We want to bid for the water and power utilities' inspection robot tenders, and we need a base of our own: a radio-driven, four-wheeled robot chassis with suspension. It carries cameras and instruments through service tunnels, pump halls and substations, where it's wet and dusty. Reckon on 100 a year, called off in small lots, and each lot will want something slightly different bolted on.

The tenders will hold us to this: 30 kg on top, 4 km/h, four hours on a charge, IP54. It has to get through a 600 mm hatch and turn round in a gallery 1.1 m wide. With the full load it climbs 1 in 8 ramps and crosses 30 mm door sills, and all four wheels stay on the ground when one stands on a sill. The cameras sit no higher than 300 mm above the ground, and shake above 15 Hz should reach them at half strength or less. Two people lift it into a van, so 30 kg at most without the payload. Someone will drive it into a wall at full speed, fully loaded, and the chassis mustn't be damaged. The battery is changed by hand, without tools and with the instruments still on. Their depots must be able to change a wheel or a suspension part with ordinary hand tools.

What it has to fit: instruments with M6 or quarter-inch camera screws, up to four upright 30 mm tubes for lamps and guards, a normal 2.4 GHz handset, and our 29.6 V, 10 A charger, so it's a 24 V machine. We have the usual machine builder's shop, with lathes, mills, sheet metal, welding and printing, and suppliers for castings, mouldings, rubber and foam, extrusions, springs, coatings, circuit boards and catalogue parts.

The designer's answer:

**What the galleries ask of the wheels**

I take 24 kg for the chassis. With 30 kg on top, each wheel carries 54 × 9.81 / 4 = 132 N.

The 1.1 m gallery decides the steering. A steered axle on a 570 mm wheelbase, at 35 degrees of lock, turns about a point 570 / tan 35° = 814 mm to the side, so it can't turn round there. Four fixed wheels, with the two sides driven opposite ways, spin on the spot. With a 465 mm track the tyres' corners sweep a circle of about 910 mm.

The price is scrub. On a floor with a grip of 0.8, each wheel must push 0.8 × 132 × 285/368 = 82 N, where 285 and 368 mm are the tyre's distances ahead of and from the centre. On a 187 mm tyre that is 7.7 N m. The 1 in 8 ramp needs only 54 × 9.81 × 0.124 / 4 × 0.0935 = 1.5 N m a wheel. Lifting a wheel over a square 30 mm sill by torque alone takes 132 N × 68.6 mm = 9.1 N m. So I want 8 N m for long spells and 13 N m at peak.

**Motors inside the wheels**

Motors in the hull would need jointed shafts and seals out to wheels that rise and fall by 52 mm. I put a bought frameless outer-rotor kit in each wheel instead: 24 V, 288 W, stator 122 × 24 mm. It gives about 1.1 N m/A, so 8 N m takes 7.3 A and 13 N m takes 12 A. At 4 km/h it turns at 113 rpm, so it needs no gears.

The tyre's middle lies between two ball bearings, a 6002 and a 6004. The axle is 42CrMo4, hollow for the cable. Its nut, at 50 N m, pulls about 15.6 kN through the 84 mm² thread relief, or 186 MPa. A keyed aluminium spider carries the stator.

**Keeping four wheels on the ground under a low load**

A sprung beam axle at wheel-centre height would need some 47 mm of free travel under the hull. That lifts the hull by about 65 mm and the camera plate past 300 mm. A single trailing arm per wheel would take the scrub as twist. I choose two parallel 145 mm wishbones at each corner, milled from 6061 and 11 mm thick. The wheel stays upright and moves out by only 2.4 mm.

Two coil-over shocks stand on each lower wishbone, 60 mm from its pivot. Their springs have 3.5 mm wire and 4.5 coils, for 18 N/mm each. The shock moves 0.39 mm for each millimetre at the wheel, so the payload sinks the hull by 73.6 / (2 × 18 × 0.39²) = 13 mm. One wheel on a 30 mm sill then changes each corner's height by only 7.5 mm, and all four stay loaded.

At full bump each spring gives (2.2 + 19) × 18 = 382 N. Against the springs alone, the wheel then pushes up with about 315 N, and the lower wishbone's two 5 mm rails, 62 mm inboard of its outer pivot, bend at 315 × 62 / 205 = 95 MPa.

The pivots need more care. Peak torque pushes 139 N at the ground, which becomes 139 × 118.5/50 × 192.5/71 = 890 N at one lower bush. A 6 mm pin that overhung its 12.7 mm cheek would bend at 890 × 18.8 / 21.2 = 790 MPa. So the pins' outer ends stand in sockets, in the neck end on one side and the nose plate on the other.

**A hull that is narrow where the wishbones are**

The floor runs in one piece from bumper to bumper. The sealed box in the middle is 69 mm high inside, and at each end the hull narrows to a neck 94 mm wide.

A welded box would warp and need its pivot faces machined afterwards, and a thin folded one has no edges to tap. I use 7.94 mm walls, milled down to 1.5 mm webs, located by dowels and screwed to a 3.42 mm floor and lid. The box's edge threads are blind, except for two in the door sill, whose screws are set in sealant. At 100 a year in changing lots, plate and bar suit better than dies: a new hole pattern is only a new program. Nearly all the structure is black anodised 6061-T6.

A 2 mm sponge cord seals the lid, with the wall screws outside it. The battery door closes on 6 mm sponge, and the other seams are bedded in sealant.

**A quiet place for the cameras**

To halve shake at 15 Hz, the plate must float at well under 9 Hz. Rubber mounts that sink 6 mm at 15% strain would have to be 40 mm high, and they are much softer sideways. I use four bought wire rope isolators leaning at 45 degrees between wedge blocks. Each takes 74 N in about 6 mm, which puts the loaded plate near 6.4 Hz. The plate has 6.6 mm holes for M6 and quarter-inch screws. Four split clamps on the lid, bored to 30.1 mm, take the tubes.

**Meeting a wall**

At 4 km/h the loaded robot carries 0.5 × 54 × 1.11² = 33 J. The foam reaches 51 mm beyond the end plates. If it crushes by 24 mm at an even force, that force is 1,400 N. Pillars through the foam wouldn't do: five of 8 mm bear on only 5 × 8 × 64 = 2,560 mm² of it, so their holes would crush first. I glue it to a plate 254 mm wide and 64 mm high, which gives it 16,300 mm². The plate is 7.94 mm thick, with pockets in its back down to 3 mm. Six M4 screws hold it between the floor and the bumper's top plate. The load reaches 82 mm past the outer four, so these take the most, about 450 N each, while the middle two pull the other way. Past the outer screws its section modulus is 178 mm³, and a load spread over the front foam's 288 mm bends it at 1,400 / 288 × 74² / 2 / 178 = 75 MPa.

**Power and cables**

A 24 V, 20 Ah pack slides in from the right side, because the payload covers the top. Two thumb screws hold the door, a strap pulls the pack out, and its connector is mated by hand. A 60 A fuse and a contactor feed two dual-channel drives, set to 12 A a channel, and a brake chopper. Each motor has one 8 mm cable, which leaves through the hollow axle, follows the wishbone with slack and plugs into a sealed socket in the end wall. Leads to the lid have loops, so it can be lifted and unplugged.

**Building and mending it**

Wheels and shocks are built first, then each axle as a unit on its tower. The unit slides along the floor until its pins enter the neck end. The nose plate closes it, and screws from below hold it. Electronics, lid, battery, bumpers and camera plate follow.

In the depot, two clips and two pins free a wheel with its motor, once its cable is unplugged and out of its clip. A shock comes off with a bolt above and a screw below. For a wishbone, the wheel, shocks, bumper and nose plate come off first, and then its hinge pin pulls out.

**Check against the brief**

- 30 kg payload: not shown yet. Each isolator takes 74 N, but its rating at 45 degrees, a load off centre and the bending of the drilled plate have to be worked out; then to be load tested.
- 4 km/h: met, at 113 rpm, where 1.1 N m/A makes about 13 V against the supply's 24.
- Four hours: to be tested. The pack allows 120 W on average, and steady spinning on the spot draws far more.
- IP54: to be tested.
- 600 mm hatch: met, 525 mm with the wishbones level.
- 1.1 m gallery: met, about 910 mm.
- 1 in 8 ramp: met, 1.5 N m against 8.
- 30 mm sills: met with the full load. The belly is at 71 mm loaded and about 37 mm at full bump. Empty, a wheel lifts off once another stands more than about 17 mm high. I must ask the buyer whether that is allowed; if not, the shocks need more rebound travel and softer springs.
- Cameras below 300 mm: met, 261 mm at most.
- Shake above 15 Hz: missed with less than about 16 kg on the plate, when more than half passes at 15 Hz. Lots that carry less must get softer isolators, which won't suit 30 kg. At full load about a quarter should pass; to be tested. The tubes stand on the lid and aren't isolated.
- 30 kg to lift: to be weighed. Adding up the pieces gives nearer 26.7 kg than my 24, and the brakes and the stop button must fit in the 3.3 kg left. If they use it all, the loaded robot weighs 60 kg, not 54, and its wheel loads and its push on a wall grow by 11%: spinning on the spot then takes 8.5 N m a wheel, just over the 8 for long spells, so how long the windings can bear it has to be worked out, and the plates behind the foam bend at 83 MPa.
- Wall at full speed: to be tested. By calculation the plates behind the foam bend at 75 MPa.
- Battery by hand, hand tools in the depot, screws and tubes: met.
- Handset: open. There is a 2.4 GHz receiver, but its protocol must match the handset, whose make I have to ask for.
- Charger: missed. 29.6 / 7 = 4.23 V a cell, above the limit of 4.2, and only the pack's protection board ends the charge. The charger must be set to 29.4 V, if the buyer agrees, or the robot needs a charge regulator.

Two more weak spots could hurt someone and must go. There is no brake when the power is off, so it must not be left on a slope. Two wheels must get brakes that springs close when the power goes, tried on the ramp with the full load; their weight, their room in the hub and a way for their leads through the axle, which the motor's cable nearly fills, have to be worked out. There is no red stop button; the power button makes the motors brake, and a second later it opens the contactor. A red latching one, clear of the payload, must cut the power to motors and brakes directly. It must come together with the brakes, since without them a robot on a ramp would roll away once its power is cut; its place and its leads have to be worked out.

One more weak spot stays open. On the controller, the supply and gauge plugs are alike; if they are swapped, the board runs behind the 3 A fuse only. The gauge must get a plug that fits no other socket on the board.

None of these changes is in the model that follows yet, and no lot may be released without those it needs.

design.py (build123d, millimetres) builds the pieces and their assembly, and ends with product, the parts list, where each made piece names the folder of its shop programs. Its other words: bodies: what moves as one, the first standing still; joins: how the copies of a body hold; joints: a tree, each at 0 in the pose drawn; stops: copies that meet at the end of a range; loops: pins that close a linkage; rolls: how it runs on the floor; springs: their two ends; cables: drawn only; order: each copy with the way it comes from, and how far; show: about six seconds of the product at work; along: threaded on before the wire is fixed; bends: pressed aside as the other moves; carries: the load of its use; yearly: how many are made in a year; spec: the ratings, loads, sizes and flows of such a product; drives: what moves each axis; tools: tool points with their payload. Part 1 of 3:

FILE: design.py
"""Four-wheel skid-steered robot chassis: hub motors, double wishbones with twin shocks, rope-isolated payload deck.

X runs forward, Y to the left, Z up. The battery door is on the right side (-Y).
"""
from collections import defaultdict, namedtuple
from math import acos, asin, atan2, cos, degrees, dist, hypot, radians, sin, sqrt, tan

from build123d import *


# ---------------------------------------------------------------- sizes
LENGTH, WHEELBASE, TRACK, GROUND_CLEARANCE = 870, 570, 465, 80
TYRE_D, TYRE_W = 187, 55
AXLE_X, AXLE_Z = WHEELBASE / 2, TYRE_D / 2
SKIN, DOOR_T, WALL, CHEEK, SHEET = 3.42, 4.76, 7.94, 12.7, 1.52  # stock gauges
PITCH = {3: 0.5, 4: 0.7, 5: 0.8}
CLEARANCE = {3: 3.4, 4: 4.5, 5: 5.5}
DRILL_POINT = 140
UP, DOWN = (0, 0, 1), (0, 0, -1)
PLUS_X, MINUS_X, PLUS_Y, MINUS_Y = (1, 0, 0), (-1, 0, 0), (0, 1, 0), (0, -1, 0)
BOTH = (1, -1)

# Hull
HULL_H = 69
BELLY = GROUND_CLEARANCE + 4
FLOOR_TOP = BELLY + SKIN
LID_Z = FLOOR_TOP + HULL_H
LID_TOP = LID_Z + SKIN
END_WALL_X, DOOR_Y, SIDE_Y = 150, -185, 142
INSIDE_X, OUTSIDE_X = END_WALL_X - WALL / 2, END_WALL_X + WALL / 2
DOOR_HALF, DOOR_FOOT, DOOR_H = 157, 0.5, 66
FOAM_SHEET, FOAM_GAP, SEAL_STRIP = 6, 4.2, 6  # soft EPDM sponge, 20 kPa as it is squeezed here: the door seats on the end walls with 80 N
FRAME_Y, FRAME_POST, SILL, LINTEL, FRAME_STEP, FRAME_LEAD_IN = DOOR_Y + FOAM_GAP, 12, 6, 8, 16, 0.8
CORD_D, CORD_GROOVE_W, CORD_GROOVE_DEPTH = 2, 1.6, 1.35  # the lid's sponge cord: its groove grips it, and the walls squeeze it by a third
LID_SCREW_IN, CORD_IN = 3, 6.3  # from the walls' outer faces: the screws stand outside the seal
WEB, FOOT_EDGE, POCKET_R = 1.5, 4, 8  # what the lightening pockets leave of a wall
FLOOR_POCKET_DEPTH, LID_POCKET_DEPTH = 1.8, 1.6  # in their undersides
DOWEL_D, DOWEL_L, DOWEL_SEAT, DOWEL_HOLE, DOWEL_HOLE_DEPTH = 3, 8, 2.97, 3.2, 6  # two in the floor for each wall
CORNER_SCREW_IN, CORNER_SCREW_Z = 4.6, 54  # through the end walls into the long ones
THREAD_DEPTH, LID_THREAD_DEPTH = 10, 5.4
NECK_HALF = 47
NECK_WALL_Y = NECK_HALF - WALL / 2
PORT_Y, PORT_Z, PORT_D, PORT_PITCH, MOTOR_CABLE_D = 62, BELLY + 35, 16, 1.5, 8  # the motors' sockets
CLIP_SCREW_Z, CLIP_T = BELLY + 22, 1.5
THUMB_Z = BELLY + 47
GROOVE_DEPTH = 0.8

# Suspension
PIVOT_Y, PIVOT_LOW, PIVOT_SPAN, ARM_L, ARM_T = 40, BELLY + 11, 50, 145, 11
PIVOT_HIGH = PIVOT_LOW + PIVOT_SPAN
DROOP = degrees(asin((PIVOT_LOW + PIVOT_SPAN / 2 - AXLE_Z) / ARM_L))
CARRIER_Y = PIVOT_Y + ARM_L * cos(radians(DROOP))
PIN_D, PIN_HOLE, TOWER_PIN_HOLE, INNER_PIN_L = 6, 6.03, 6.2, 90  # the cheeks carry the pins, and the tower clears them
BUSH_D, BUSH_L, BUSH_FLANGE = 8, 10, 1
END_PLAY, BRACE_PLAY = 0.1, 0.2
LUG_IN, LUG_OUT, LUG_END = 17.5, 40, 6
BRACE_U = LUG_OUT + BUSH_FLANGE + BRACE_PLAY
PIN_SOCKET_D, PIN_SOCKET, PIN_LEAD_IN = 6.15, 4, 0.6
TIP_HALF, CARRIER_HALF, FORK_OUT = 11, 20, 31
FORK_IN = CARRIER_HALF + BUSH_FLANGE + END_PLAY
CARRIER_SLOT = TIP_HALF + BUSH_FLANGE + END_PLAY
CARRIER_T, CARRIER_H, CARRIER_SLOT_Z = 15, 64, 15.5
ARM_CHAMFER, CARRIER_CHAMFER = 0.8, 0.4
SHOULDER_H = 64
TOWER_FOOT, TOWER_BOLT_Y, TOWER_BOLT_Z = BELLY + 48, 24, BELLY + 56

# Shock: cap, body and collar are measured down from the top eye, foot and rod up from the lower eye
SHOCK_U, SHOCK_TOP_Y, SHOCK_TOP_Z, SHOCK_V = 32, 70, BELLY + 137, 60
EYE_D, EYE_W, EYE_BORE, EYE_SLOT, NECK_D = 14, 7, 8, 8, 7
CAP_AF, CAP_D, CAP_TOP, CAP_FLOOR, CAP_END = 24, 27, 22, 26, 35
BODY_D, BODY_PITCH, BODY_PLAIN, BODY_BORE = 20, 1, 18.5, 15
BODY_TOP, BODY_THREAD_END, BODY_FLOOR, BODY_END = CAP_FLOOR, 56, 74, 86
SEAL_BORE, SEAL_FLOOR, GUIDE_L, GUIDE_FLANGE, GUIDE_BORE = 9.5, 82.7, 6, 1.5, 6.03
BLADDER_SEAT_D, BLADDER_SEAT, BLADDER_RIM, BLADDER_H = 17, 1, 1.2, 10
SPRING_D, SPRING_WIRE, SPRING_L, SPRING_FREE, SPRING_COILS = 30, 3.5, 76, 78.2, 4.5  # 18 N/mm; as fitted it just carries the empty chassis
SPIGOT_D, SPIGOT_H, COLLAR_H, LOCK_RING_H = 22.6, 2, 3.5, 3
SEAT_UNDER, SEAT_Z, FOOT_TOP, FOOT_BOSS_D = 14.5, 17.5, 35, 10
ROD_D, ROD_L, ROD_THREAD, PISTON_H, PISTON_WASHER, BUMP_H, BUFFER_H = 6, 37.2, 11, 4, 0.8, 18, 3
SPACER_D = 11
SPACER_L = SHOCK_U - WALL / 2 - EYE_W / 2 - END_PLAY
SLEEVE_L = EYE_SLOT - END_PLAY
EYE_Y, EYE_Z = PIVOT_Y + SHOCK_V * cos(radians(DROOP)), PIVOT_LOW - SHOCK_V * sin(radians(DROOP))
SHOCK_L = hypot(EYE_Y - SHOCK_TOP_Y, SHOCK_TOP_Z - EYE_Z)
SHOCK_LEAN = degrees(atan2(EYE_Y - SHOCK_TOP_Y, SHOCK_TOP_Z - EYE_Z))
BUMP_STROKE = SHOCK_L - BODY_END - FOOT_TOP  # the rubber bump stop stands 2.5 above the foot and takes the last of it
DROOP_STROKE = FOOT_TOP + ROD_L - BUFFER_H - (SHOCK_L - BODY_FLOOR + GUIDE_FLANGE)  # until the rubber buffer under the piston lands on the guide

# Hub motor, along its axis outward from the tyre's middle
RIM_R, RIM_HALF, RIM_BORE, RIM_STEP, RIM_LEAD_IN, RIM_LEAD_IN_L = 74.5, 22, 67, 66, 1.7, 5  # the tyre goes on over the cone
RIM_POCKET_D, RIM_POCKET_DEPTH, RIM_POCKETS = 5, 38, 7  # lightening holes between each two screws
FLANGE_R, FLANGE_FACE, COVER_SCREW_R, COVER_SCREWS = 76, 26, 70, 8
DISH_R, DISH_FLOOR_R, RIB_TOP, DISH_FLOOR, DISH_BACK = 65, 62, 21.5, 19, 17
RIBS, RIB_W, BOSS_R, PLUG_D = 5, 2.5, 15.5, 15.5
PLUG_SEAT, PLUG_HOLE = 18.5, 13
OUTER_BEARING, INNER_BEARING = (15, 32, 9), (20, 42, 12)  # 6002 and 6004: bore, outside, width
OUTER_BEARING_Z, INNER_BEARING_Z, BEARING_FLOAT = 7, -26, 0.2  # the axle nut clamps the inner bearing; the outer one floats
SHAFT_SEAL = (25, 35, 5)  # DIN 3760
INNER_BOSS_R, INNER_BOSS_END, INNER_FLOOR, INNER_SPIGOT, INNER_LIP_R = 25, -32, -24, -20, 65
CARRIER_FACE = -41
STUB_W, STUB_H, STUB_R = 16.5, 18, 5.5  # the axle's flats
AXLE_SEAT_D, AXLE_COLLAR_D, AXLE_BORE, AXLE_THREAD_D, AXLE_PITCH = 17, 25, 9, 16, 1.5
STUB_END = CARRIER_FACE - CARRIER_T + 0.5
AXLE_END, AXLE_WASHER, WIRE_HOLE_Z, WIRE_HOLE_D, SHEATH_END = STUB_END - 14, 3, -9.5, 7.5, -24
PHASE_WIRE_D, SIGNAL_LEAD_D, CABLE_JACKET = 2.2, 3, 1  # three of 1.5 mm2 and a screened lead of eight cores
KEY_W, KEY_L, KEY_SEAT, KEY_WAY = 5, 10, 3, 2.3  # DIN 6885 on a 17 mm shaft
STATOR_KEY_W, STATOR_KEY_L, STATOR_KEY_SEAT, STATOR_KEY_WAY = 3, 16, 1.8, 1.4  # it sets the teeth to the Hall sensors
SPIDER_BACK, SPIDER_WEB, SPIDER_FLOOR, SPIDER_HUB, SPIDER_CUP_R, SPIDER_LIP_R, SPIDER_RECESS = -18.5, -5, -1, 6.6, 34, 41.5, (12.5, 36)
SLOTS, MAGNETS, STATOR_BORE_R, STATOR_R, STACK_Z, STACK = 27, 30, 39.5, 61, -13.5, 24
YOKE_R, TOOTH_W, SHOE_R, END_TURN = 42.5, 5.5, 59, 4
AIR_GAP, MAGNET_T, MAGNET_Z, MAGNET_L = 0.5, 2.5, -17, 27.5
HALL_IN, HALL_OUT, HALL_SPAN, HALL_T, HALL_SCREW_R, HALL_SCREW_ANGLE, HALL_PAD_R = 26.5, 63.5, 110, 1.2, 37, 42, 29.3
THERMISTOR_R, THERMISTOR_ANGLES = 52, [90 + 2 * 360 / SLOTS + s * 2.5 for s in BOTH]  # its leads leave the second coil from the key
ENCODER_R, ENCODER_W, ENCODER_T, ENCODER_Z = 47, 6, 3.1, INNER_FLOOR - 0.5  # it runs 0.6 from its sensor
TYRE_HOLES, TYRE_HOLE_R, TYRE_HOLE_D, TYRE_SHOULDER_R, TREAD_GROOVES, TREAD_DEPTH = 42, 82.5, 5, 86.5, 28, 1.5
TREAD_STROKES, TREAD_W = [(-5, 18, 16, -63), (3, 6, 18, -30), (2, 16.5, 10, 14)], 1.5  # degrees round the tyre, offset from its middle, length, slant; straight strokes

# Payload deck and its isolators
DECK_CORNER, ISOLATOR_BEARING, ISOLATOR_LEAN = (136, 84), 50, 45
ISOLATOR_H, BAR_W, BAR_T, ROPE_D, LOOP_ROOT = 70, 28, 9, 5, 18.5
WEDGE_W, WEDGE_L, WEDGE_TOE, WEDGE_SCREW_SPAN, WEDGE_SCREW_IN = 31, 20, 10.5, 20, 8
WEDGE_H = WEDGE_TOE + WEDGE_L * tan(radians(ISOLATOR_LEAN))
WEDGE_MID = (WEDGE_TOE + WEDGE_H) / 2
ISOLATOR_RUN, ISOLATOR_RISE = ISOLATOR_H * sin(radians(ISOLATOR_LEAN)), ISOLATOR_H * cos(radians(ISOLATOR_LEAN))
DECK_Z = LID_TOP + 2 * WEDGE_MID + ISOLATOR_RISE

# Tube clamps: the bore takes a 30 mm camera rig tube
CLAMP_BORE, CLAMP_D, CLAMP_H, CLAMP_LUG_W, CLAMP_LUG, CLAMP_CHAMFER = 30.1, 43, 26, 30, 26, 0.8
CLAMP_EAR_L, CLAMP_EAR_W, CLAMP_EAR_H, CLAMP_SCREW_SPAN, CLAMP_SLIT = 76, 14, 15, 62, 1.2
CLAMPS = [(0, -198, 0), (0, 150, 180), (190, 0, 0), (-190, 0, 180)]  # x, y, turn

# Bumpers
FOAM_H, BUMPER_WALL_X, BUMPER_WALL_HALF, BUMPER_WEB = 64.5, 374, 127, 3
FOAM_BACK = BUMPER_WALL_X + WALL / 2  # the foam is glued to the wall's flat face
BUMPER_WALL_SCREWS = [-62, 0, 62]

# Fittings on the lid
AERIAL_X, AERIAL_Y, AERIAL_H = 132, -163, 111
POWER_BUTTON_Y, GAUGE_BUTTON_Y, SOCKET_X, SOCKET_Y = 100, 72, 30, 93
GAUGE_Y, GAUGE_W, GAUGE_H, GAUGE_SCREW_X = 41, 35, 8, 23
HOOP_SCREWS = [(s * 28, -98) for s in BOTH]

# Inside the hull
BATTERY_L, BATTERY_W, BATTERY_H, BATTERY_EDGE, BATTERY_PLAY = 225, 118, 50, 4, 2  # the bay takes a pack that is 1.5 over or under in each size
BATTERY_X, BATTERY_Y = -10.5, FRAME_Y + BATTERY_W / 2
STRAP_W, STRAP_T, STRAP_LOOP = 25, 1, 44
RUNNER_L, RUNNER_W, RUNNER_T, RUNNER_X, RUNNER_Y = 106, 12, 8, 80, -119
XT90_W, XT90_T, XT90_L, XT90_NOSE, XT90_POLE = 22, 11, 20, 10, 5.5  # it is mated by hand, beside the pack
PLUG_AT, PLUG_OFFSET, PLUG_HEIGHT = (134, -116), -10, 40
PAD_L, PAD_W, TAB_PAD_X = 30, 12, 32
HOOP_W, HOOP_FOOT, HOOP_BEND, HOOP_TAB_W, HOOP_TAB_H, HOOP_HOLE_D = 95, 17.5, 1.6, 100, 22, 4.5
FLARE_ROOT, FLARE_L, FLARE_ANGLE, FLARE_FOOT, FLARE_TOP = 3, 10, 30, 12, 28  # the hoop's mouth
HOOP_POST_D, HOOP_POST_L = 4.2, 7  # self-clinching standoffs M3 tie the hoop's top to the lid
HOOP_HALF, HOOP_H, HOOP_STOP = BATTERY_L / 2 + FOAM_GAP, HULL_H - HOOP_POST_L, HOOP_BEND + 3
HOOP_FEET = [(s * (HOOP_HALF + 11.5), -HOOP_W / 2 + t * 30) for s in BOTH for t in BOTH]
HOOP_BACK = BATTERY_Y + BATTERY_W / 2 + FOAM_GAP - HOOP_STOP
HOOP_WINDOW = (-66, -85, 66, -46)
HOOP_POSTS = [(x - BATTERY_X, y - HOOP_BACK) for x, y in HOOP_SCREWS]
UNIT_FOOT, FOOT_REACH, FLANGE_EXTRA = 3, 7, 24  # each unit has a flange; its holes lie far enough from the case for a socket spanner
DRIVE_L, DRIVE_W, DRIVE_H, DRIVE_X, DRIVE_Y = 126, 97, 24, 95, 20
DRIVE_FEET = [(x * 38, y * (DRIVE_L / 2 + FOOT_REACH)) for x in BOTH for y in BOTH]
DRIVE_MOTOR_PLUG, DRIVE_POWER_PLUG, DRIVE_BUS_PLUG = (-12, 44), (-40, 0), (-40, 28)
FUSE_BLOCK_AT, CONTACTOR_AT, CHOPPER_AT, RECEIVER_AT = (0, -36), (0, 56), (0, 112), (-100, -38)  # the fuses face the door, behind the pack
BLOCK_L, FUSE_BLOCK_W, FUSE_BLOCK_H, CHOPPER_W, CHOPPER_H = 64, 30, 26, 36, 22
CONTACTOR_L, CONTACTOR_H, STUD_SPAN = 40, 32, 30
BLOCK_FEET, CONTACTOR_FEET = ([(s * (length / 2 + FOOT_REACH), 0) for s in BOTH] for length in (BLOCK_L, CONTACTOR_L))
PLUG_FEET = [(0, s * (XT90_L / 2 + FOOT_REACH)) for s in BOTH]
UNITS = [("Fuse block", FUSE_BLOCK_AT, 0, BLOCK_FEET), ("Contactor", CONTACTOR_AT, 0, CONTACTOR_FEET), ("Brake chopper", CHOPPER_AT, 0, BLOCK_FEET),
         ("Battery plug", PLUG_AT, 0, PLUG_FEET), *[("Servo drive", (s * DRIVE_X, DRIVE_Y), 90 - 90 * s, DRIVE_FEET) for s in BOTH]]  # piece, place, turn, feet
RECEIVER = (46, 26, 14)
BOARD_L, BOARD_W, BOARD_T, BOARD_Y, STANDOFF_H = 80, 66, 1.6, -22, 10
BOARD_SCREWS = [(x * 28, y * 26) for x in BOTH for y in BOTH]
BOARD_PLUGS = {"supply": (-14, -27.5), "receiver": (12, -27.5), "coil": (-16, 27), "button": (-4, 27), "gauge": (12, 27), "outside bus": (-35, 8), "drive bus": (35, 8)}
PLUG_PITCH = {"XH": 2.5, "PH": 2}  # JST series of the controller's plugs


# ---------------------------------------------------------------- outlines and holes
def mirrored(half):
    """Closes a list of corners (x, y, radius) about the Y axis."""
    return [*half, *[(-x, y, r) for x, y, r in reversed(half) if x]]


def flipped(corners, sx=-1, sy=1):
    return [(sx * x, sy * y, r) for x, y, r in corners]


def across(half):
    """Closes a list of corners about the X axis."""
    return [*half, *[(x, -y, r) for x, y, r in reversed(half) if y]]


def box(x0, y0, x1, y1, r=0):
    return [(x0, y0, r), (x1, y0, r), (x1, y1, r), (x0, y1, r)]


def polar(r, angle):
    return r * cos(radians(angle)), r * sin(radians(angle))


def corner_arcs(corners):
    """For each corner: where its arc starts, where it ends, and its radius (negative on a right turn)."""
    arcs = []
    for before, here, after in zip([corners[-1], *corners], corners, [*corners[1:], corners[0]]):
        a, p, b = (Vector(c[0], c[1]) for c in (before, here, after))
        r = here[2] if len(here) > 2 else 0
        back, on = (a - p).normalized(), (b - p).normalized()
        setback = r / tan(acos(back.dot(on)) / 2) if r else 0
        start, end = p + back * setback, p + on * setback
        arcs.append(((start.X, start.Y), (end.X, end.Y), r if on.cross(back).Z > 0 else -r))
    return arcs


def sketch(*outlines, plane=Plane.XY):
    """Faces on a plane from lists of corners (x, y, radius)."""
    with BuildSketch(plane) as faces:
        for corners in outlines:
            arcs = corner_arcs(corners)
            with BuildLine():
                for (start, end, r), following in zip(arcs, [*arcs[1:], arcs[0]]):
                    if r:
                        RadiusArc(start, end, -r)
                    if dist(end, following[0]) > 1e-6:
                        Line(end, following[0])
            make_face()
    return faces.sketch


def section(profile):
    """The half section (r, z) of a turned piece."""
    return sketch(profile, plane=Plane.XZ)


def ring(inner, outer, z0, z1):
    return [(inner / 2, z0), (outer / 2, z0), (outer / 2, z1), (inner / 2, z1)]


Drilling = namedtuple("Drilling", "at along d depth tap tap_depth countersink ream", defaults=(0, 0, 0, 0))


def plain(at, along, d, through):
    return Drilling(at, along, d, through + 0.5)


def sunk(at, along, size, through):
    """For an ISO 10642 screw."""
    return Drilling(at, along, CLEARANCE[size], through + 0.5, countersink=2.24 * size + 0.1)


def tapped(at, along, size, depth=THREAD_DEPTH, pitch=None):
    pitch = pitch or PITCH[size]
    return Drilling(at, along, size - pitch, depth + 2 * pitch, size, depth)


def reamed(at, along, d, through, lead_in=0.3):
    return Drilling(at, along, round(d - 0.2, 1), through + 1.5, countersink=d + 2 * lead_in if lead_in else 0, ream=d)


def drill(holes):
    """Cuts holes into the piece that is being built. Threads stand at their major diameter."""
    cutters = []
    for hole in holes:
        r = (hole.ream or hole.d) / 2
        mouth = [(r, 0)]
        if hole.countersink:
            mouth = [(hole.countersink / 2, 0), (r, hole.countersink / 2 - r)]
        if hole.tap:
            mouth = [(hole.tap / 2, 0), (hole.tap / 2, hole.tap_depth), (r, hole.tap_depth)]
        profile = [(0, 0), *mouth, (r, hole.depth), (0, hole.depth + r / tan(radians(DRILL_POINT / 2)))]
        side = Plane(hole.at, z_dir=hole.along).x_dir
        cutters.append(revolve(sketch(profile, plane=Plane(hole.at, side, side.cross(Vector(hole.along)))), Axis(hole.at, hole.along), mode=Mode.PRIVATE))
    add(cutters, mode=Mode.SUBTRACT)


def pockets(outlines, top, depth):
    extrude(sketch(*outlines, plane=Plane.XY.offset(top)), -depth, mode=Mode.SUBTRACT)


def round_ports(ports):
    """Plain holes (x, y, diameter) through a plate."""
    for d in sorted({d for *_, d in ports}):
        with Locations(*[(x, y) for x, y, size in ports if size == d]):
            Hole(d / 2)


def break_edges(piece, size, *levels):
    chamfer([e for z in levels for e in piece.edges().filter_by_position(Axis.Z, z - 1e-3, z + 1e-3)], size)


def make_turned(profile):
    with BuildPart() as piece:
        revolve(section(profile))
    return piece.part


# ---------------------------------------------------------------- floor, lid and walls
NECK_END_X, NOSE_X = AXLE_X - BRACE_U - WALL / 2, AXLE_X + BRACE_U + WALL / 2
CHEEK_U = (WALL + CHEEK) / 2
NECK_WALL_L = NECK_END_X - END_WALL_X - WALL
NECK_WALL_X = (NECK_END_X + END_WALL_X) / 2
END_WALL_LOW, END_WALL_HIGH = [-160, -PORT_Y, PORT_Y, 132], [-178, -149, -62, 62, 136]
SIDE_WALL_LOW, FRAME_LOW, LONG_WALL_HIGH = [-90, 90], [s * (INSIDE_X - FRAME_POST / 2) for s in BOTH], [-125, -45, 45, 125]
NECK_SCREWS = [-22, 22]
PLATE_LOW, PLATE_HIGH = [-24, 24], [-12, 12]
SILL_SCREWS = [-65, 45]
END_WALL_DOWELS, SIDE_WALL_DOWELS, FRAME_DOWELS, NECK_DOWELS, PLATE_DOWELS = [-172, 71], [-141, 141], [-132, 132], [-33, 33], [-12, 12]
CORNER_SCREWS = [FRAME_Y + CORNER_SCREW_IN, SIDE_Y - CORNER_SCREW_IN]


def under_walls(end, side, frame, neck, plate):
    """Places on the floor, from places along each kind of wall."""
    return [*[(s * END_WALL_X, y) for s in BOTH for y in end], *[(x, SIDE_Y - WALL / 2) for x in side], *[(x, FRAME_Y + WALL / 2) for x in frame],
            *[(s * NECK_WALL_X + x, t * NECK_WALL_Y) for s in BOTH for t in BOTH for x in neck], *[(s * NECK_END_X, y) for s in BOTH for y in plate]]


def wedge_places():
    """Each corner of the deck: X points along its cut edge, Y out of it."""
    return [Pos(sx * DECK_CORNER[0], sy * DECK_CORNER[1]) * Rot(0, 0, degrees(atan2(sy * sin(radians(ISOLATOR_BEARING)), sx * cos(radians(ISOLATOR_BEARING)))) - 90)
            for sx in BOTH for sy in BOTH]


def wedge_screws(out):
    return [tuple((at * Pos(s * WEDGE_SCREW_SPAN / 2, out)).position)[:2] for at in wedge_places() for s in BOTH]


def from_below(points, size=4):
    return [sunk((x, y, 0), UP, size, SKIN) for x, y in points]


def from_above(points, size=4):
    return [sunk((x, y, SKIN), DOWN, size, SKIN) for x, y in points]


FLOOR_OUTLINE = mirrored([(160, -193, 1), (160, -155, 5), (220, -57, 8), (238, -54, 3), (244, -44, 3), (335, -44, 3), (348, -80, 3), (384, -80, 3),
                          (384, 80, 3), (348, 80, 3), (335, 44, 3), (244, 44, 3), (238, 54, 3), (220, 57, 8), (167, 144, 3)])
FLOOR_HOLES = {
    "dowels": [reamed((x, y, SKIN), DOWN, DOWEL_SEAT, SKIN) for x, y in under_walls(END_WALL_DOWELS, SIDE_WALL_DOWELS, FRAME_DOWELS, NECK_DOWELS, PLATE_DOWELS)],
    "walls": from_below(under_walls(END_WALL_LOW, SIDE_WALL_LOW, FRAME_LOW, NECK_SCREWS, PLATE_LOW)),
    "sill": from_below(under_walls((), (), SILL_SCREWS, (), ()), 3),
    "axles": from_below([(s * x, y) for s in BOTH for x in (AXLE_X - CHEEK_U, AXLE_X + CHEEK_U, NOSE_X) for y in PLATE_LOW]),
    "bumpers": from_below([(s * BUMPER_WALL_X, y) for s in BOTH for y in BUMPER_WALL_SCREWS]),
    "units": [plain((x + dx, y + dy, 0), UP, 4, SKIN) for _, (x, y), _, feet in UNITS for dx, dy in feet],  # for clinch studs
    "hoop": [plain((BATTERY_X + x, HOOP_BACK + y, 0), UP, 4, SKIN) for x, y in HOOP_FEET],
}
FLOOR_WINDOWS = [box(s * NECK_WALL_X - 32, -28, s * NECK_WALL_X + 32, 28, 10) for s in BOTH]  # they drain the necks
FLOOR_WING = [(159, 52, POCKET_R), (216, 52, POCKET_R), (159, 145, POCKET_R)]
FLOOR_POCKETS = [*[box(x0, -167, x1, -60, POCKET_R) for x0, x1 in ((-131, -96), (-85, -14), (-7, 64), (75, 110))], box(-44, -28, 44, 48, POCKET_R), box(-44, 64, 44, 92, POCKET_R),
                 *[flipped(field, s) for s in BOTH for field in (box(50, -42, 142, 82, POCKET_R), box(50, 98, 142, 130, POCKET_R), FLOOR_WING, flipped(FLOOR_WING, 1, -1),
                                                                 box(248, -34, 268, 34, POCKET_R), box(302, -34, 322, 34, POCKET_R), box(344, -50, 368, 50, POCKET_R))]]


def make_floor():
    with BuildPart() as floor:
        extrude(sketch(FLOOR_OUTLINE), SKIN)
        pockets(FLOOR_WINDOWS, SKIN, SKIN)
        pockets(FLOOR_POCKETS, FLOOR_POCKET_DEPTH, FLOOR_POCKET_DEPTH)
        drill(sum(FLOOR_HOLES.values(), []))
    return floor.part


def slanted_groove(x, y, run, width=12):
    return [(x, y, 1.7), (x + width, y, 1.7), (x + width + run, y + run, 1.7), (x + run, y + run, 1.7)]


LID_END = AXLE_X - WALL / 2 - 0.5
LID_OUTLINE = mirrored([(28, -226, 5), (110, -196, 5), (161, -196, 1), (161, -161, 3), (221, -62, 8), (237, -58, 3), (241, -29, 3), (LID_END, -29, 2),
                        (LID_END, 29, 2), (241, 29, 3), (237, 58, 3), (221, 62, 8), (170, 146, 3), (125, 146, 5), (28, 177, 5)])
LID_GROOVES = [flipped(groove, sx, sy) for sx in BOTH for sy in BOTH
               for groove in (slanted_groove(60, 74, 51), slanted_groove(33, 74, 51), slanted_groove(21, 90, 41) if sy < 0 else slanted_groove(39, 108, 23))]
LID_POCKETS = [box(37, -68, 140, 68, POCKET_R), box(-140, -19, -37, 68, POCKET_R), box(-71, -68, -37, -25, POCKET_R), box(-20, -130, 20, 28, POCKET_R), box(-122, -168, 122, -136, POCKET_R),
               *[flipped(box(43, 74, 136, 128, POCKET_R), sx, sy) for sx in BOTH for sy in BOTH]]
GAUGE_WINDOW = box(-GAUGE_W / 2 - 0.3, GAUGE_Y - GAUGE_H / 2 - 0.3, GAUGE_W / 2 + 0.3, GAUGE_Y + GAUGE_H / 2 + 0.3, 1)
LID_PORTS = [(0, POWER_BUTTON_Y, 22.3), (0, GAUGE_BUTTON_Y, 16.2), *[(s * SOCKET_X, SOCKET_Y, 12.2) for s in BOTH],  # 22 and 16 mm buttons, GX12 sockets
             *[(s * AERIAL_X, AERIAL_Y, 6.6) for s in BOTH], *[(s * GAUGE_SCREW_X, GAUGE_Y, CLEARANCE[3]) for s in BOTH]]  # SMA sockets, gauge screws
CLINCH_HOLE = 5.4  # self-clinching nut M4
LID_HOLES = {
    "box": from_above([*[(s * (OUTSIDE_X - LID_SCREW_IN), y) for s in BOTH for y in END_WALL_HIGH],
                       *[(x, y) for x in LONG_WALL_HIGH for y in (SIDE_Y - LID_SCREW_IN, FRAME_Y + LID_SCREW_IN)]], 3),
    "necks": from_above([*[(s * NECK_WALL_X + x, t * NECK_WALL_Y) for s in BOTH for t in BOTH for x in NECK_SCREWS],
                         *[(s * x, y) for s in BOTH for x in (NECK_END_X, AXLE_X - CHEEK_U) for y in PLATE_HIGH]]),
    "board": from_above([(x, BOARD_Y + y) for x, y in BOARD_SCREWS], 3),
    "hoop": from_above(HOOP_SCREWS, 3),
    "clamps": [plain((x + s * CLAMP_SCREW_SPAN / 2, y, 0), UP, CLINCH_HOLE, SKIN) for x, y, _ in CLAMPS for s in BOTH],
    "wedges": from_below(wedge_screws(ISOLATOR_RUN - WEDGE_SCREW_IN)),
}


def cord_line(out=0):
    """The middle of the lid's seal, or a line beside it."""
    inset = CORD_IN - out
    return box(inset - OUTSIDE_X, FRAME_Y + inset, OUTSIDE_X - inset, SIDE_Y - inset, 3.5 + out)


def make_lid():
    with BuildPart() as lid:
        extrude(sketch(LID_OUTLINE), SKIN)
        pockets(LID_GROOVES, SKIN, GROOVE_DEPTH)
        pockets(LID_POCKETS, LID_POCKET_DEPTH, LID_POCKET_DEPTH)
        pockets([GAUGE_WINDOW], SKIN, SKIN)
        with BuildSketch():
            add(sketch(cord_line(CORD_GROOVE_W / 2)))
            add(sketch(cord_line(-CORD_GROOVE_W / 2)), mode=Mode.SUBTRACT)
        extrude(amount=CORD_GROOVE_DEPTH, mode=Mode.SUBTRACT)
        round_ports(LID_PORTS)
        drill(sum(LID_HOLES.values(), []))
    return lid.part


# A wall is drawn lying down: X along it, Y up from the floor, Z through it with the pockets on top.
Wall = namedtuple("Wall", "outline thickness pockets depth windows face_holes edge_holes chamfer lead_in", defaults=((), 0, (), (), (), 0, 0))


def edge_threads(low, high, height, thickness=WALL):
    return [*[tapped((x, 0, thickness / 2), PLUS_Y, 4) for x in low], *[tapped((x, height, thickness / 2), MINUS_Y, 4) for x in high]]


def dowel_holes(places):
    return [Drilling((x, 0, WALL / 2), PLUS_Y, DOWEL_HOLE, DOWEL_HOLE_DEPTH, countersink=DOWEL_HOLE + 1) for x in places]


def box_threads(low, high):
    """A wall of the sealed box: all its threads are blind."""
    return [*edge_threads(low, (), HULL_H), *[tapped((x, HULL_H, LID_SCREW_IN), MINUS_Y, 3, LID_THREAD_DEPTH) for x in high]]


def wall_pockets(*spans):
    return [box(min(a, b), FOOT_EDGE, max(a, b), HULL_H - LINTEL, POCKET_R) for a, b in spans]


def corner_holes(hand):
    return [sunk((hand * y, CORNER_SCREW_Z, 0), UP, 3, WALL) for y in CORNER_SCREWS]


def end_wall(hand):
    """The front wall (-1) and the rear wall (1) are mirror images."""
    spans = [(-154, -74), (-50, 50), (74, 126)]
    return Wall(box(hand * DOOR_Y, 0, hand * SIDE_Y, HULL_H), WALL,
                wall_pockets(*[(hand * a, hand * b) for a, b in spans]), WALL - WEB, (),
                [tapped((s * PORT_Y, PORT_Z - FLOOR_TOP, WALL), DOWN, PORT_D, WALL + 2 * PORT_PITCH, PORT_PITCH) for s in BOTH],
                [*box_threads([hand * y for y in END_WALL_LOW], [hand * y for y in END_WALL_HIGH]), *dowel_holes([hand * y for y in END_WALL_DOWELS]), *corner_holes(hand),
                 tapped((hand * DOOR_Y, THUMB_Z - FLOOR_TOP, WALL / 2), (hand, 0, 0), 4)])


LONG_WALL = box(-INSIDE_X, 0, INSIDE_X, HULL_H)
CORNER_THREADS = [tapped((s * INSIDE_X, CORNER_SCREW_Z, CORNER_SCREW_IN), (-s, 0, 0), 3, 9) for s in BOTH]
SIDE_WALL = Wall(LONG_WALL, WALL, wall_pockets((-134, -96), (-84, -3), (3, 84), (96, 134)), WALL - WEB,
                 edge_holes=[*box_threads(SIDE_WALL_LOW, LONG_WALL_HIGH), *CORNER_THREADS, *dowel_holes(SIDE_WALL_DOWELS)])
# The window's sides lead the pack into the hoop; above the step it runs on, for the pack's lead
BAY_LEFT, BAY_RIGHT = (BATTERY_X + s * (BATTERY_L / 2 + BATTERY_PLAY) for s in (-1, 1))
FRAME_WINDOW = flipped([(x, y, 3.3) for x, y in ((BAY_LEFT, SILL), (BAY_RIGHT, SILL), (BAY_RIGHT, FRAME_STEP), (INSIDE_X - FRAME_POST, FRAME_STEP),
                                                 (INSIDE_X - FRAME_POST, HULL_H - LINTEL), (BAY_LEFT, HULL_H - LINTEL))])
DOOR_FRAME = Wall(LONG_WALL, WALL, windows=[FRAME_WINDOW], lead_in=FRAME_LEAD_IN,
                  edge_holes=[*box_threads(FRAME_LOW, LONG_WALL_HIGH), *CORNER_THREADS, *dowel_holes(FRAME_DOWELS),
                              *[tapped((-x, 0, WALL / 2), PLUS_Y, 3, SILL + 1) for x in SILL_SCREWS]])


def cross_field(half, low, high, stem, foot, top):
    """A pocket or window that reaches up and down between the threads in a wall's edges."""
    return mirrored([(x, y, 3.3) for x, y in ((stem, foot), (stem, low), (half, low), (half, high), (stem, high), (stem, top))])


NECK_WALL = Wall(box(-NECK_WALL_L / 2, 0, NECK_WALL_L / 2, HULL_H), WALL, [cross_field(NECK_WALL_L / 2 - 4, 14, HULL_H - 14, 16, FOOT_EDGE, HULL_H - FOOT_EDGE)], WALL - WEB,
                 edge_holes=[*edge_threads(NECK_SCREWS, NECK_SCREWS, HULL_H), *dowel_holes(NECK_DOWELS)])  # its pocket faces inward
PIVOTS = [(s * PIVOT_Y, z - FLOOR_TOP) for s in BOTH for z in (PIVOT_LOW, PIVOT_HIGH)]
TOWER_BOLTS = [(s * TOWER_BOLT_Y, TOWER_BOLT_Z - FLOOR_TOP) for s in BOTH]
STEPPED = mirrored([(NECK_HALF, 0, 0), (NECK_HALF, SHOULDER_H, 3), (30, SHOULDER_H, 3.5), (26, HULL_H, 2)])
BRACE_WINDOW = box(-33, 15, 33, SHOULDER_H - 15, 6)
CLIP_THREADS = [tapped((s * NECK_HALF, CLIP_SCREW_Z - FLOOR_TOP, WALL / 2), (-s, 0, 0), 4, 8.5) for s in BOTH]
NECK_END = Wall(box(-NECK_HALF, 0, NECK_HALF, HULL_H), WALL, windows=[BRACE_WINDOW],
                edge_holes=[*edge_threads(PLATE_LOW, PLATE_HIGH, HULL_H), *CLIP_THREADS, *dowel_holes(PLATE_DOWELS)])
NOSE_PLATE = Wall(mirrored([(NECK_HALF, 0, 0), (NECK_HALF, SHOULDER_H, 3)]), WALL, windows=[BRACE_WINDOW], edge_holes=edge_threads(PLATE_LOW, [0], SHOULDER_H))
TOWER_CHEEK = Wall(STEPPED, CHEEK, windows=[cross_field(40, 15, 45, 16, 6, 54)],
                   face_holes=[*[reamed((x, y, CHEEK), DOWN, PIN_HOLE, CHEEK) for x, y in PIVOTS], *[plain((x, y, CHEEK), DOWN, CLEARANCE[5], CHEEK) for x, y in TOWER_BOLTS]],
                   edge_holes=edge_threads(PLATE_LOW, PLATE_HIGH, HULL_H, CHEEK))


TOWER = Wall(mirrored([(NECK_HALF, TOWER_FOOT - FLOOR_TOP, 3), (NECK_HALF, 96, 10), (82, 132, 7), (75, 141, 7), (0, 145, 600)]), WALL,
             windows=[mirrored([(0, 109, 3.3), (-27, 78, 3.3)]), mirrored([(0, 117, 3.3), (24, 137, 3.3)]),
                      *[flipped([(7, 113, 3.3), (38, 81, 3.3), (39, 101, 8), (66, 133, 3.3), (36, 136, 3.3)], s) for s in BOTH]],
             face_holes=[*[Drilling((x, y, WALL), DOWN, TOWER_PIN_HOLE, WALL + 0.5, countersink=TOWER_PIN_HOLE + 0.6) for x, y in PIVOTS if y > TOWER_FOOT - FLOOR_TOP],
                         *[plain((x, y, WALL), DOWN, CLEARANCE[5], WALL) for x, y in TOWER_BOLTS],
                         *[plain((s * SHOCK_TOP_Y, SHOCK_TOP_Z - FLOOR_TOP, WALL), DOWN, 5.2, WALL) for s in BOTH]], chamfer=ARM_CHAMFER)


def make_wall(wall, pin_sockets=False):
    with BuildPart() as plate:
        extrude(sketch(wall.outline), wall.thickness)
        if wall.pockets:
            pockets(wall.pockets, wall.thickness, wall.depth)
        if wall.windows:
            pockets(wall.windows, wall.thickness, wall.thickness)
        if wall.chamfer:
            break_edges(plate, wall.chamfer, 0, wall.thickness)
        if wall.lead_in:
            chamfer(plate.faces().sort_by(Axis.Z)[0].inner_wires().edges(), wall.lead_in)
        if pin_sockets:
            with Locations(*[(x, y, wall.thickness) for x, y in PIVOTS]):
                CounterSinkHole(PIN_SOCKET_D / 2, PIN_SOCKET_D / 2 + PIN_LEAD_IN, PIN_SOCKET, 90)
        drill([*wall.face_holes, *wall.edge_holes])
    return plate.part


def make_front_wall():
    return make_wall(end_wall(-1))


def make_rear_wall():
    return make_wall(end_wall(1))


def make_side_wall():
    return make_wall(SIDE_WALL)


def make_door_frame():
    return make_wall(DOOR_FRAME)


def make_neck_wall():
    return make_wall(NECK_WALL)


def make_neck_end():
    return make_wall(NECK_END, pin_sockets=True)


def make_nose_plate():
    return make_wall(NOSE_PLATE, pin_sockets=True)


def make_tower_cheek():
    return make_wall(TOWER_CHEEK)


def make_shock_tower():
    return make_wall(TOWER)


DOOR_OUTLINE = box(-DOOR_HALF, DOOR_FOOT, DOOR_HALF, DOOR_FOOT + DOOR_H, 1)
DOOR_HOLES = [(s * END_WALL_X, THUMB_Z - FLOOR_TOP) for s in BOTH]
DOOR_GROOVE_W = 4.8
DOOR_GROOVES = [((s * start, z), (s * 138, z)) for s in BOTH for start, z in ((99, 52), (104, 33), (99, 14))]
DOOR_SEAL_HALF = INSIDE_X - 1
DOOR_SEAL_OUTLINE = box(-DOOR_SEAL_HALF, DOOR_FOOT, DOOR_SEAL_HALF, DOOR_FOOT + DOOR_H, 2)
DOOR_SEAL_WINDOWS = [box(x0, DOOR_FOOT + SEAL_STRIP, x1, DOOR_FOOT + DOOR_H - SEAL_STRIP, 2)  # the two bars between them press on the pack
                     for x0, x1 in ((SEAL_STRIP - DOOR_SEAL_HALF, -RUNNER_X - SEAL_STRIP), (-RUNNER_X, RUNNER_X), (RUNNER_X + SEAL_STRIP, DOOR_SEAL_HALF - SEAL_STRIP))]


def make_battery_door():
    with BuildPart() as door:
        extrude(sketch(DOOR_OUTLINE), DOOR_T)
        with Locations(*DOOR_HOLES):
            Hole(CLEARANCE[4] / 2)
        with BuildSketch(Plane.XY.offset(DOOR_T)):
            for (x0, y), (x1, _) in DOOR_GROOVES:
                with Locations(((x0 + x1) / 2, y)):
                    SlotCenterToCenter(abs(x1 - x0), DOOR_GROOVE_W)
        extrude(amount=-GROOVE_DEPTH, mode=Mode.SUBTRACT)
    return door.part


def make_door_seal():
    with BuildPart() as seal:
        extrude(sketch(DOOR_SEAL_OUTLINE), FOAM_SHEET)
        pockets(DOOR_SEAL_WINDOWS, FOAM_SHEET, FOAM_SHEET)
    return seal.part


PAD_OUTLINE = box(-PAD_L / 2, -PAD_W / 2, PAD_L / 2, PAD_W / 2, 3)
RUNNER_OUTLINE = box(-RUNNER_W / 2, -RUNNER_L / 2, RUNNER_W / 2, RUNNER_L / 2, 3)


def make_battery_pad():  # those that the pack slides on are faced with PTFE tape: it goes in and out with about 20 N
    with BuildPart() as pad:
        extrude(sketch(PAD_OUTLINE), FOAM_SHEET)
    return pad.part


def make_battery_runner():
    with BuildPart() as runner:
        extrude(sketch(RUNNER_OUTLINE), RUNNER_T)
    return runner.part


def make_battery_hoop():
    inner, outer = HOOP_BEND, HOOP_BEND + SHEET
    top, side, toe, stop = HOOP_H + SHEET, HOOP_HALF + SHEET, HOOP_HALF + HOOP_FOOT, HOOP_STOP
    with BuildPart() as hoop:
        hat = [*mirrored([(HOOP_HALF, HOOP_H, inner), (HOOP_HALF, 0, outer), (toe, 0, 0), (toe, SHEET, 0), (side, SHEET, inner), (side, top, outer)])]
        extrude(sketch(hat, plane=Plane.XZ), HOOP_W)
        tab = [(0, HOOP_H, 0), (stop, HOOP_H, inner), (stop, HOOP_H - HOOP_TAB_H, 0), (stop + SHEET, HOOP_H - HOOP_TAB_H, 0), (stop + SHEET, top, outer), (0, top, 0)]
        extrude(sketch(tab, plane=Plane.YZ), HOOP_TAB_W / 2, both=True)
        knee = Vector(side, -HOOP_W - FLARE_ROOT)
        tip = knee + Vector(*polar(FLARE_L, FLARE_ANGLE - 90))
        flare = [(side, -HOOP_W, 0), (knee.X, knee.Y, inner), (tip.X, tip.Y, 0), (*tuple(tip - Vector(*polar(SHEET, FLARE_ANGLE)))[:2], 0),
                 (HOOP_HALF, knee.Y - SHEET * tan(radians(FLARE_ANGLE / 2)), outer), (HOOP_HALF, -HOOP_W, 0)]
        extrude(sketch(flare, flipped(flare), plane=Plane.XY.offset(FLARE_FOOT)), FLARE_TOP - FLARE_FOOT, dir=UP)
        pockets([box(*HOOP_WINDOW, POCKET_R)], top, SHEET)
        round_ports([*[(x, y, HOOP_HOLE_D) for x, y in HOOP_FEET], *[(x, y, HOOP_POST_D) for x, y in HOOP_POSTS]])
    return hoop.part


# ---------------------------------------------------------------- wishbones and carrier
TIP = ARM_L + LUG_END
Arm = namedtuple("Arm", "outline windows holes")


def pivot_bore(v, half, gap=0):
    """Reamed in line from one side, with a lead-in for the bush at both ends."""
    far_end = Drilling((-half, v, 0), PLUS_X, BUSH_D - 0.2, 1, countersink=BUSH_D + 0.6)
    lugs = [reamed((half, v, 0), MINUS_X, BUSH_D, half - gap), reamed((-gap, v, 0), MINUS_X, BUSH_D, half - gap, 0)]
    return [far_end, *(lugs if gap else [reamed((half, v, 0), MINUS_X, BUSH_D, 2 * half)])]


UPPER_LOOP = [(35, 15, 5), (49.5, 44, 14), (49.5, 69, 14), (10, 93, 3.3), (14.5, 64, 40), (14.5, 42, 14), (25, 19, 5)]
UPPER_ARM = Arm(mirrored([(LUG_IN, 12, 3.3), (LUG_IN, -LUG_END, 1), (LUG_OUT, -LUG_END, 1), (LUG_OUT, 14, 8), (54, 43, 18), (54, 71.5, 18), (TIP_HALF, 99, 12), (TIP_HALF, TIP, 1)]),
                [UPPER_LOOP, flipped(UPPER_LOOP), mirrored([(0, 39, 3.3), (-17, 18, 3.3)]), mirrored([(9.5, 44, 3.3), (6.5, 78, 3.3)]), box(-5, 102, 5, 132, 4.9)],
                [*pivot_bore(0, LUG_OUT, LUG_IN), *pivot_bore(ARM_L, TIP_HALF)])
LOWER_HALF, EYE_SCREW_SEAT = 48, 43.5
EYE_POCKET = box(SHOCK_U - EYE_SLOT / 2, SHOCK_V - 12, SHOCK_U + EYE_SLOT / 2, SHOCK_V + 12, 3.3)
LOWER_SIDE = box(22, 17, 42, 44, 5)
LOWER_ARM = Arm(mirrored([(LUG_IN, 12, 3.3), (LUG_IN, -LUG_END, 1), (LUG_OUT, -LUG_END, 1), (LUG_OUT, 9, 5), (LOWER_HALF, 19, 8), (LOWER_HALF, 78, 20), (FORK_OUT, 128, 20),
                          (FORK_OUT, TIP, 1), (FORK_IN, TIP, 1), (FORK_IN, 132, 3.3)]),
                [EYE_POCKET, flipped(EYE_POCKET), LOWER_SIDE, flipped(LOWER_SIDE), box(-17, 18, 17, 72, 6), mirrored([(43, 77, 5), (26, 126, 6)])],
                [*pivot_bore(0, LUG_OUT, LUG_IN), *pivot_bore(ARM_L, FORK_OUT),
                 *[hole for s in BOTH for hole in (plain((s * LOWER_HALF, SHOCK_V, 0), (-s, 0, 0), 4.2, LOWER_HALF - SHOCK_U),
                                                   tapped((s * (SHOCK_U - EYE_SLOT / 2), SHOCK_V, 0), (-s, 0, 0), 4, 12.5))]])
HEAD_BORE = 7.5


def make_arm(arm, eye_screws=False):
    with BuildPart() as wishbone:
        extrude(sketch(arm.outline), ARM_T / 2, both=True)
        pockets(arm.windows, ARM_T / 2, ARM_T)
        break_edges(wishbone, ARM_CHAMFER, ARM_T / 2, -ARM_T / 2)
        drill(arm.holes)
        if eye_screws:
            with Locations(*[Plane((s * LOWER_HALF, SHOCK_V, 0), z_dir=(s, 0, 0)) for s in BOTH]):
                Hole(HEAD_BORE / 2, LOWER_HALF - EYE_SCREW_SEAT)
    return wishbone.part


def make_upper_arm():
    return make_arm(UPPER_ARM)


def make_lower_arm():
    return make_arm(LOWER_ARM, eye_screws=True)


# The carrier is drawn on its inboard face: Y up, Z toward the wheel.
CARRIER_PIVOT = CARRIER_Y - (TRACK / 2 + CARRIER_FACE - CARRIER_T)
CARRIER_OUTLINE = mirrored([(CARRIER_HALF, -CARRIER_H / 2, 1), (CARRIER_HALF, CARRIER_H / 2, 1), (CARRIER_SLOT, CARRIER_H / 2, 1), (CARRIER_SLOT, CARRIER_SLOT_Z, 3.3)])
STUB_SOCKET = box(-STUB_W / 2, -STUB_H / 2, STUB_W / 2, STUB_H / 2, STUB_R)
STUB = box(-STUB_W / 2 + 0.02, -STUB_H / 2 + 0.02, STUB_W / 2 - 0.02, STUB_H / 2 - 0.02, STUB_R)
CARRIER_HOLES = [reamed((CARRIER_HALF, s * PIVOT_SPAN / 2, CARRIER_PIVOT), MINUS_X, PIN_D, 2 * CARRIER_HALF) for s in BOTH]


def make_wheel_carrier():
    with BuildPart() as carrier:
        extrude(sketch(CARRIER_OUTLINE), CARRIER_T)
        pockets([STUB_SOCKET], CARRIER_T, CARRIER_T)
        break_edges(carrier, CARRIER_CHAMFER, 0, CARRIER_T)
        drill(CARRIER_HOLES)
    return carrier.part


CLIP_GROOVE_D, CLIP_GROOVE_W = 5, 0.8  # DIN 6799 size 5
UPPER_GRIP, LOWER_GRIP = 2 * CARRIER_HALF + 0.2, 2 * FORK_OUT + 0.2


def clevis_pin(grip):
    r, groove, end = PIN_D / 2 - 0.015, grip + CLIP_GROOVE_W, grip + CLIP_GROOVE_W + 1.8
    return [(0, -2), (4.5, -2), (4.5, 0), (r, 0), (r, grip), (CLIP_GROOVE_D / 2, grip), (CLIP_GROOVE_D / 2, groove), (r, groove), (r, end - 0.5), (r - 0.5, end), (0, end)]


def make_upper_pin():
    return make_turned(clevis_pin(UPPER_GRIP))


def make_lower_pin():
    return make_turned(clevis_pin(LOWER_GRIP))


# ---------------------------------------------------------------- shock
def ball_eye(way):
    """From the pole of the ball (way: 1 up, -1 down) round to the start of the neck."""
    r, run_out = EYE_D / 2, 25
    x, z = polar(r, -run_out)
    tangent = r * tan(radians((90 + run_out) / 2))
    return [(0, way * r), (tangent, way * r, r), (NECK_D / 2, way * (z - (x - NECK_D / 2) / tan(radians(run_out))))]


EYE_FLAT_END = 11
EYE_HOLE = reamed((EYE_W / 2, 0, 0), MINUS_X, EYE_BORE, EYE_W)
CAP_RELIEF = 2
CAP_PROFILE = [*ball_eye(1), (NECK_D / 2, -CAP_TOP + 2), (NECK_D / 2 + 2, -CAP_TOP), (CAP_AF / 2 - 1, -CAP_TOP), (CAP_D / 2, -CAP_TOP - 1.5), (CAP_D / 2, -CAP_END + 0.5),
               (CAP_D / 2 - 0.5, -CAP_END), (BODY_D / 2, -CAP_END), (BODY_D / 2, -CAP_FLOOR - CAP_RELIEF), (BODY_D / 2 + 0.2, -CAP_FLOOR - CAP_RELIEF),
               (BODY_D / 2 + 0.2, -CAP_FLOOR), (0, -CAP_FLOOR)]

CAP_HEXAGON = [(*polar(CAP_AF / sqrt(3), 60 * k), 0) for k in range(6)]
FOOT_PROFILE = [*ball_eye(-1), (NECK_D / 2, SEAT_UNDER - 2), (NECK_D / 2 + 2, SEAT_UNDER), (SPRING_D / 2 - 1, SEAT_UNDER), (SPRING_D / 2, SEAT_UNDER + 1), (SPRING_D / 2, SEAT_Z),
                (SPIGOT_D / 2, SEAT_Z), (SPIGOT_D / 2, SEAT_Z + SPIGOT_H - 0.5), (SPIGOT_D / 2 - 0.5, SEAT_Z + SPIGOT_H), (FOOT_BOSS_D / 2, SEAT_Z + SPIGOT_H), (FOOT_BOSS_D / 2, FOOT_TOP - 0.5),
                (FOOT_BOSS_D / 2 - 0.5, FOOT_TOP), (0, FOOT_TOP)]
FOOT_THREAD = tapped((0, 0, FOOT_TOP), DOWN, 4, ROD_THREAD + 1.5)


def eye_flats():
    with Locations(*[(s * (EYE_W + EYE_D) / 2, 0, 0) for s in BOTH]):
        Box(EYE_D, 2 * EYE_D, 2 * EYE_FLAT_END, mode=Mode.SUBTRACT)
    drill([EYE_HOLE])


def make_shock_cap():
    with BuildPart() as cap:
        revolve(section(CAP_PROFILE))
        extrude(sketch(CAP_HEXAGON), CAP_END, both=True, mode=Mode.INTERSECT)
        eye_flats()
    return cap.part


def make_shock_foot():
    with BuildPart() as foot:
        revolve(section(FOOT_PROFILE))
        eye_flats()
        drill([FOOT_THREAD])
    return foot.part


BODY_PROFILE = [(BLADDER_SEAT_D / 2, -BODY_TOP), (BODY_D / 2 - 0.7, -BODY_TOP), (BODY_D / 2, -BODY_TOP - 0.7), (BODY_D / 2, -BODY_THREAD_END + 0.75), (BODY_PLAIN / 2, -BODY_THREAD_END),
                (BODY_PLAIN / 2, -BODY_END + 1.5), (BODY_PLAIN / 2 - 1.5, -BODY_END), (ROD_D / 2 + 0.15, -BODY_END), (ROD_D / 2 + 0.15, -SEAL_FLOOR), (SEAL_BORE / 2, -SEAL_FLOOR),
                (SEAL_BORE / 2, -BODY_FLOOR), (BODY_BORE / 2, -BODY_FLOOR), (BODY_BORE / 2, -BODY_TOP - BLADDER_SEAT - 0.2), (BODY_BORE / 2 + 0.2, -BODY_TOP - BLADDER_SEAT),
                (BLADDER_SEAT_D / 2, -BODY_TOP - BLADDER_SEAT)]
COLLAR_PROFILE = [(BODY_D / 2, COLLAR_H), (SPRING_D / 2 - 0.5, COLLAR_H), (SPRING_D / 2, COLLAR_H - 0.5), (SPRING_D / 2, 0), (SPIGOT_D / 2, 0), (SPIGOT_D / 2, 0.3 - SPIGOT_H),
                  (SPIGOT_D / 2 - 0.3, -SPIGOT_H), (BODY_D / 2, -SPIGOT_H)]
LOCK_RING_PROFILE = [(BODY_D / 2, LOCK_RING_H), (SPRING_D / 2 - 0.5, LOCK_RING_H), (SPRING_D / 2, LOCK_RING_H - 0.5), (SPRING_D / 2, 0.3), (SPRING_D / 2 - 0.3, 0), (BODY_D / 2, 0)]
ROD_RELIEF, ROD_RELIEF_D, ROD_R = 1.5, 3, ROD_D / 2 - 0.015
ROD_END = [(ROD_R, 0.3), (ROD_R - 0.2, 0), (ROD_RELIEF_D / 2, 0), (ROD_RELIEF_D / 2, -ROD_RELIEF), (2, -ROD_RELIEF), (2, -ROD_THREAD + 0.5), (1.5, -ROD_THREAD), (0, -ROD_THREAD)]
ROD_PROFILE = [*reversed(ROD_END), *[(r, ROD_L - z) for r, z in ROD_END]]
GUIDE_R = SEAL_BORE / 2 + 0.03
GUIDE_PROFILE = [(GUIDE_BORE / 2, GUIDE_FLANGE), (6, GUIDE_FLANGE), (6, 0), (GUIDE_R, 0), (GUIDE_R, -GUIDE_L + 0.5), (GUIDE_R - 0.3, -GUIDE_L), (GUIDE_BORE / 2, -GUIDE_L)]
PISTON_PROFILE = [(2.05, 0), (BODY_BORE / 2 - 0.35, 0), (BODY_BORE / 2 - 0.05, 0.3), (BODY_BORE / 2 - 0.05, PISTON_H - 0.3), (BODY_BORE / 2 - 0.35, PISTON_H), (2.05, PISTON_H)]
PISTON_PORTS = [plain((*polar(5.7, 90 * k), PISTON_H), DOWN, 1.4, PISTON_H) for k in range(4)]
EYE_JOURNAL, SLEEVE_R = EYE_BORE / 2 - 0.05, PIN_D / 2 - 0.015
SPACER_PROFILE = [(2.6, 0), (SPACER_D / 2, 0), (SPACER_D / 2, SPACER_L), (EYE_JOURNAL, SPACER_L), (EYE_JOURNAL, SPACER_L + EYE_W - 0.1),
                  (EYE_JOURNAL - 0.3, SPACER_L + EYE_W + 2 * END_PLAY), (2.6, SPACER_L + EYE_W + 2 * END_PLAY)]
SLEEVE_PROFILE = [(2.05, -SLEEVE_L / 2), (SLEEVE_R, -SLEEVE_L / 2), (SLEEVE_R, SLEEVE_L / 2 - 0.2), (SLEEVE_R - 0.2, SLEEVE_L / 2), (2.05, SLEEVE_L / 2)]


def make_shock_body():
    return make_turned(BODY_PROFILE)


def make_preload_collar():  # knurled
    return make_turned(COLLAR_PROFILE)


def make_lock_ring():  # knurled, and jammed against the collar
    return make_turned(LOCK_RING_PROFILE)


def make_shock_rod():
    return make_turned(ROD_PROFILE)


def make_rod_guide():
    return make_turned(GUIDE_PROFILE)


def make_shock_piston():
    with BuildPart() as piston:
        revolve(section(PISTON_PROFILE))
        drill(PISTON_PORTS)
    return piston.part


def make_shock_spacer():
    return make_turned(SPACER_PROFILE)


def make_eye_sleeve():
    return make_turned(SLEEVE_PROFILE)


def make_shock_spring():
    return make_turned(ring(SPRING_D - 2 * SPRING_WIRE, SPRING_D, 0, SPRING_L))


def make_bladder():
    r, rim, skin = BODY_BORE / 2 - 0.5, BLADDER_SEAT_D / 2 - 0.15, 0.8
    return make_turned([(0, -BLADDER_H, 0), (r, -BLADDER_H, 3), (r, 0, 0), (rim, 0, 0), (rim, BLADDER_RIM, 0), (r - skin, BLADDER_RIM, 0), (r - skin, skin - BLADDER_H, 3 - skin), (0, skin - BLADDER_H, 0)])


# ---------------------------------------------------------------- hub motor
COVER_SCREW_AT = [polar(COVER_SCREW_R, 360 / COVER_SCREWS * k) for k in range(COVER_SCREWS)]
RIM_SHOULDER = MAGNET_Z + MAGNET_L
RIM_PROFILE = [(RIM_BORE + 0.5, -RIM_HALF), (RIM_R - 0.5, -RIM_HALF), (RIM_R, -RIM_HALF + 0.5), (RIM_R, RIM_HALF - RIM_LEAD_IN_L), (RIM_R - RIM_LEAD_IN, RIM_HALF),
               (RIM_STEP + 0.5, RIM_HALF), (RIM_STEP, RIM_HALF - 0.5), (RIM_STEP, RIM_SHOULDER), (RIM_BORE, RIM_SHOULDER), (RIM_BORE, -RIM_HALF + 0.5)]
RIM_HOLES = [*[tapped((x, y, s * RIM_HALF), (0, 0, -s), 3, 9.5) for s in BOTH for x, y in COVER_SCREW_AT],
             *[Drilling((*polar((RIM_R + RIM_BORE) / 2, 360 / COVER_SCREWS * (k + (i + 1) / (RIM_POCKETS + 1))), -RIM_HALF), UP, RIM_POCKET_D, RIM_POCKET_DEPTH)
               for k in range(COVER_SCREWS) for i in range(RIM_POCKETS)]]


def make_rim():
    with BuildPart() as rim:
        revolve(section(RIM_PROFILE))
        drill(RIM_HOLES)
    return rim.part


SPIGOT_PLAY = 0.025
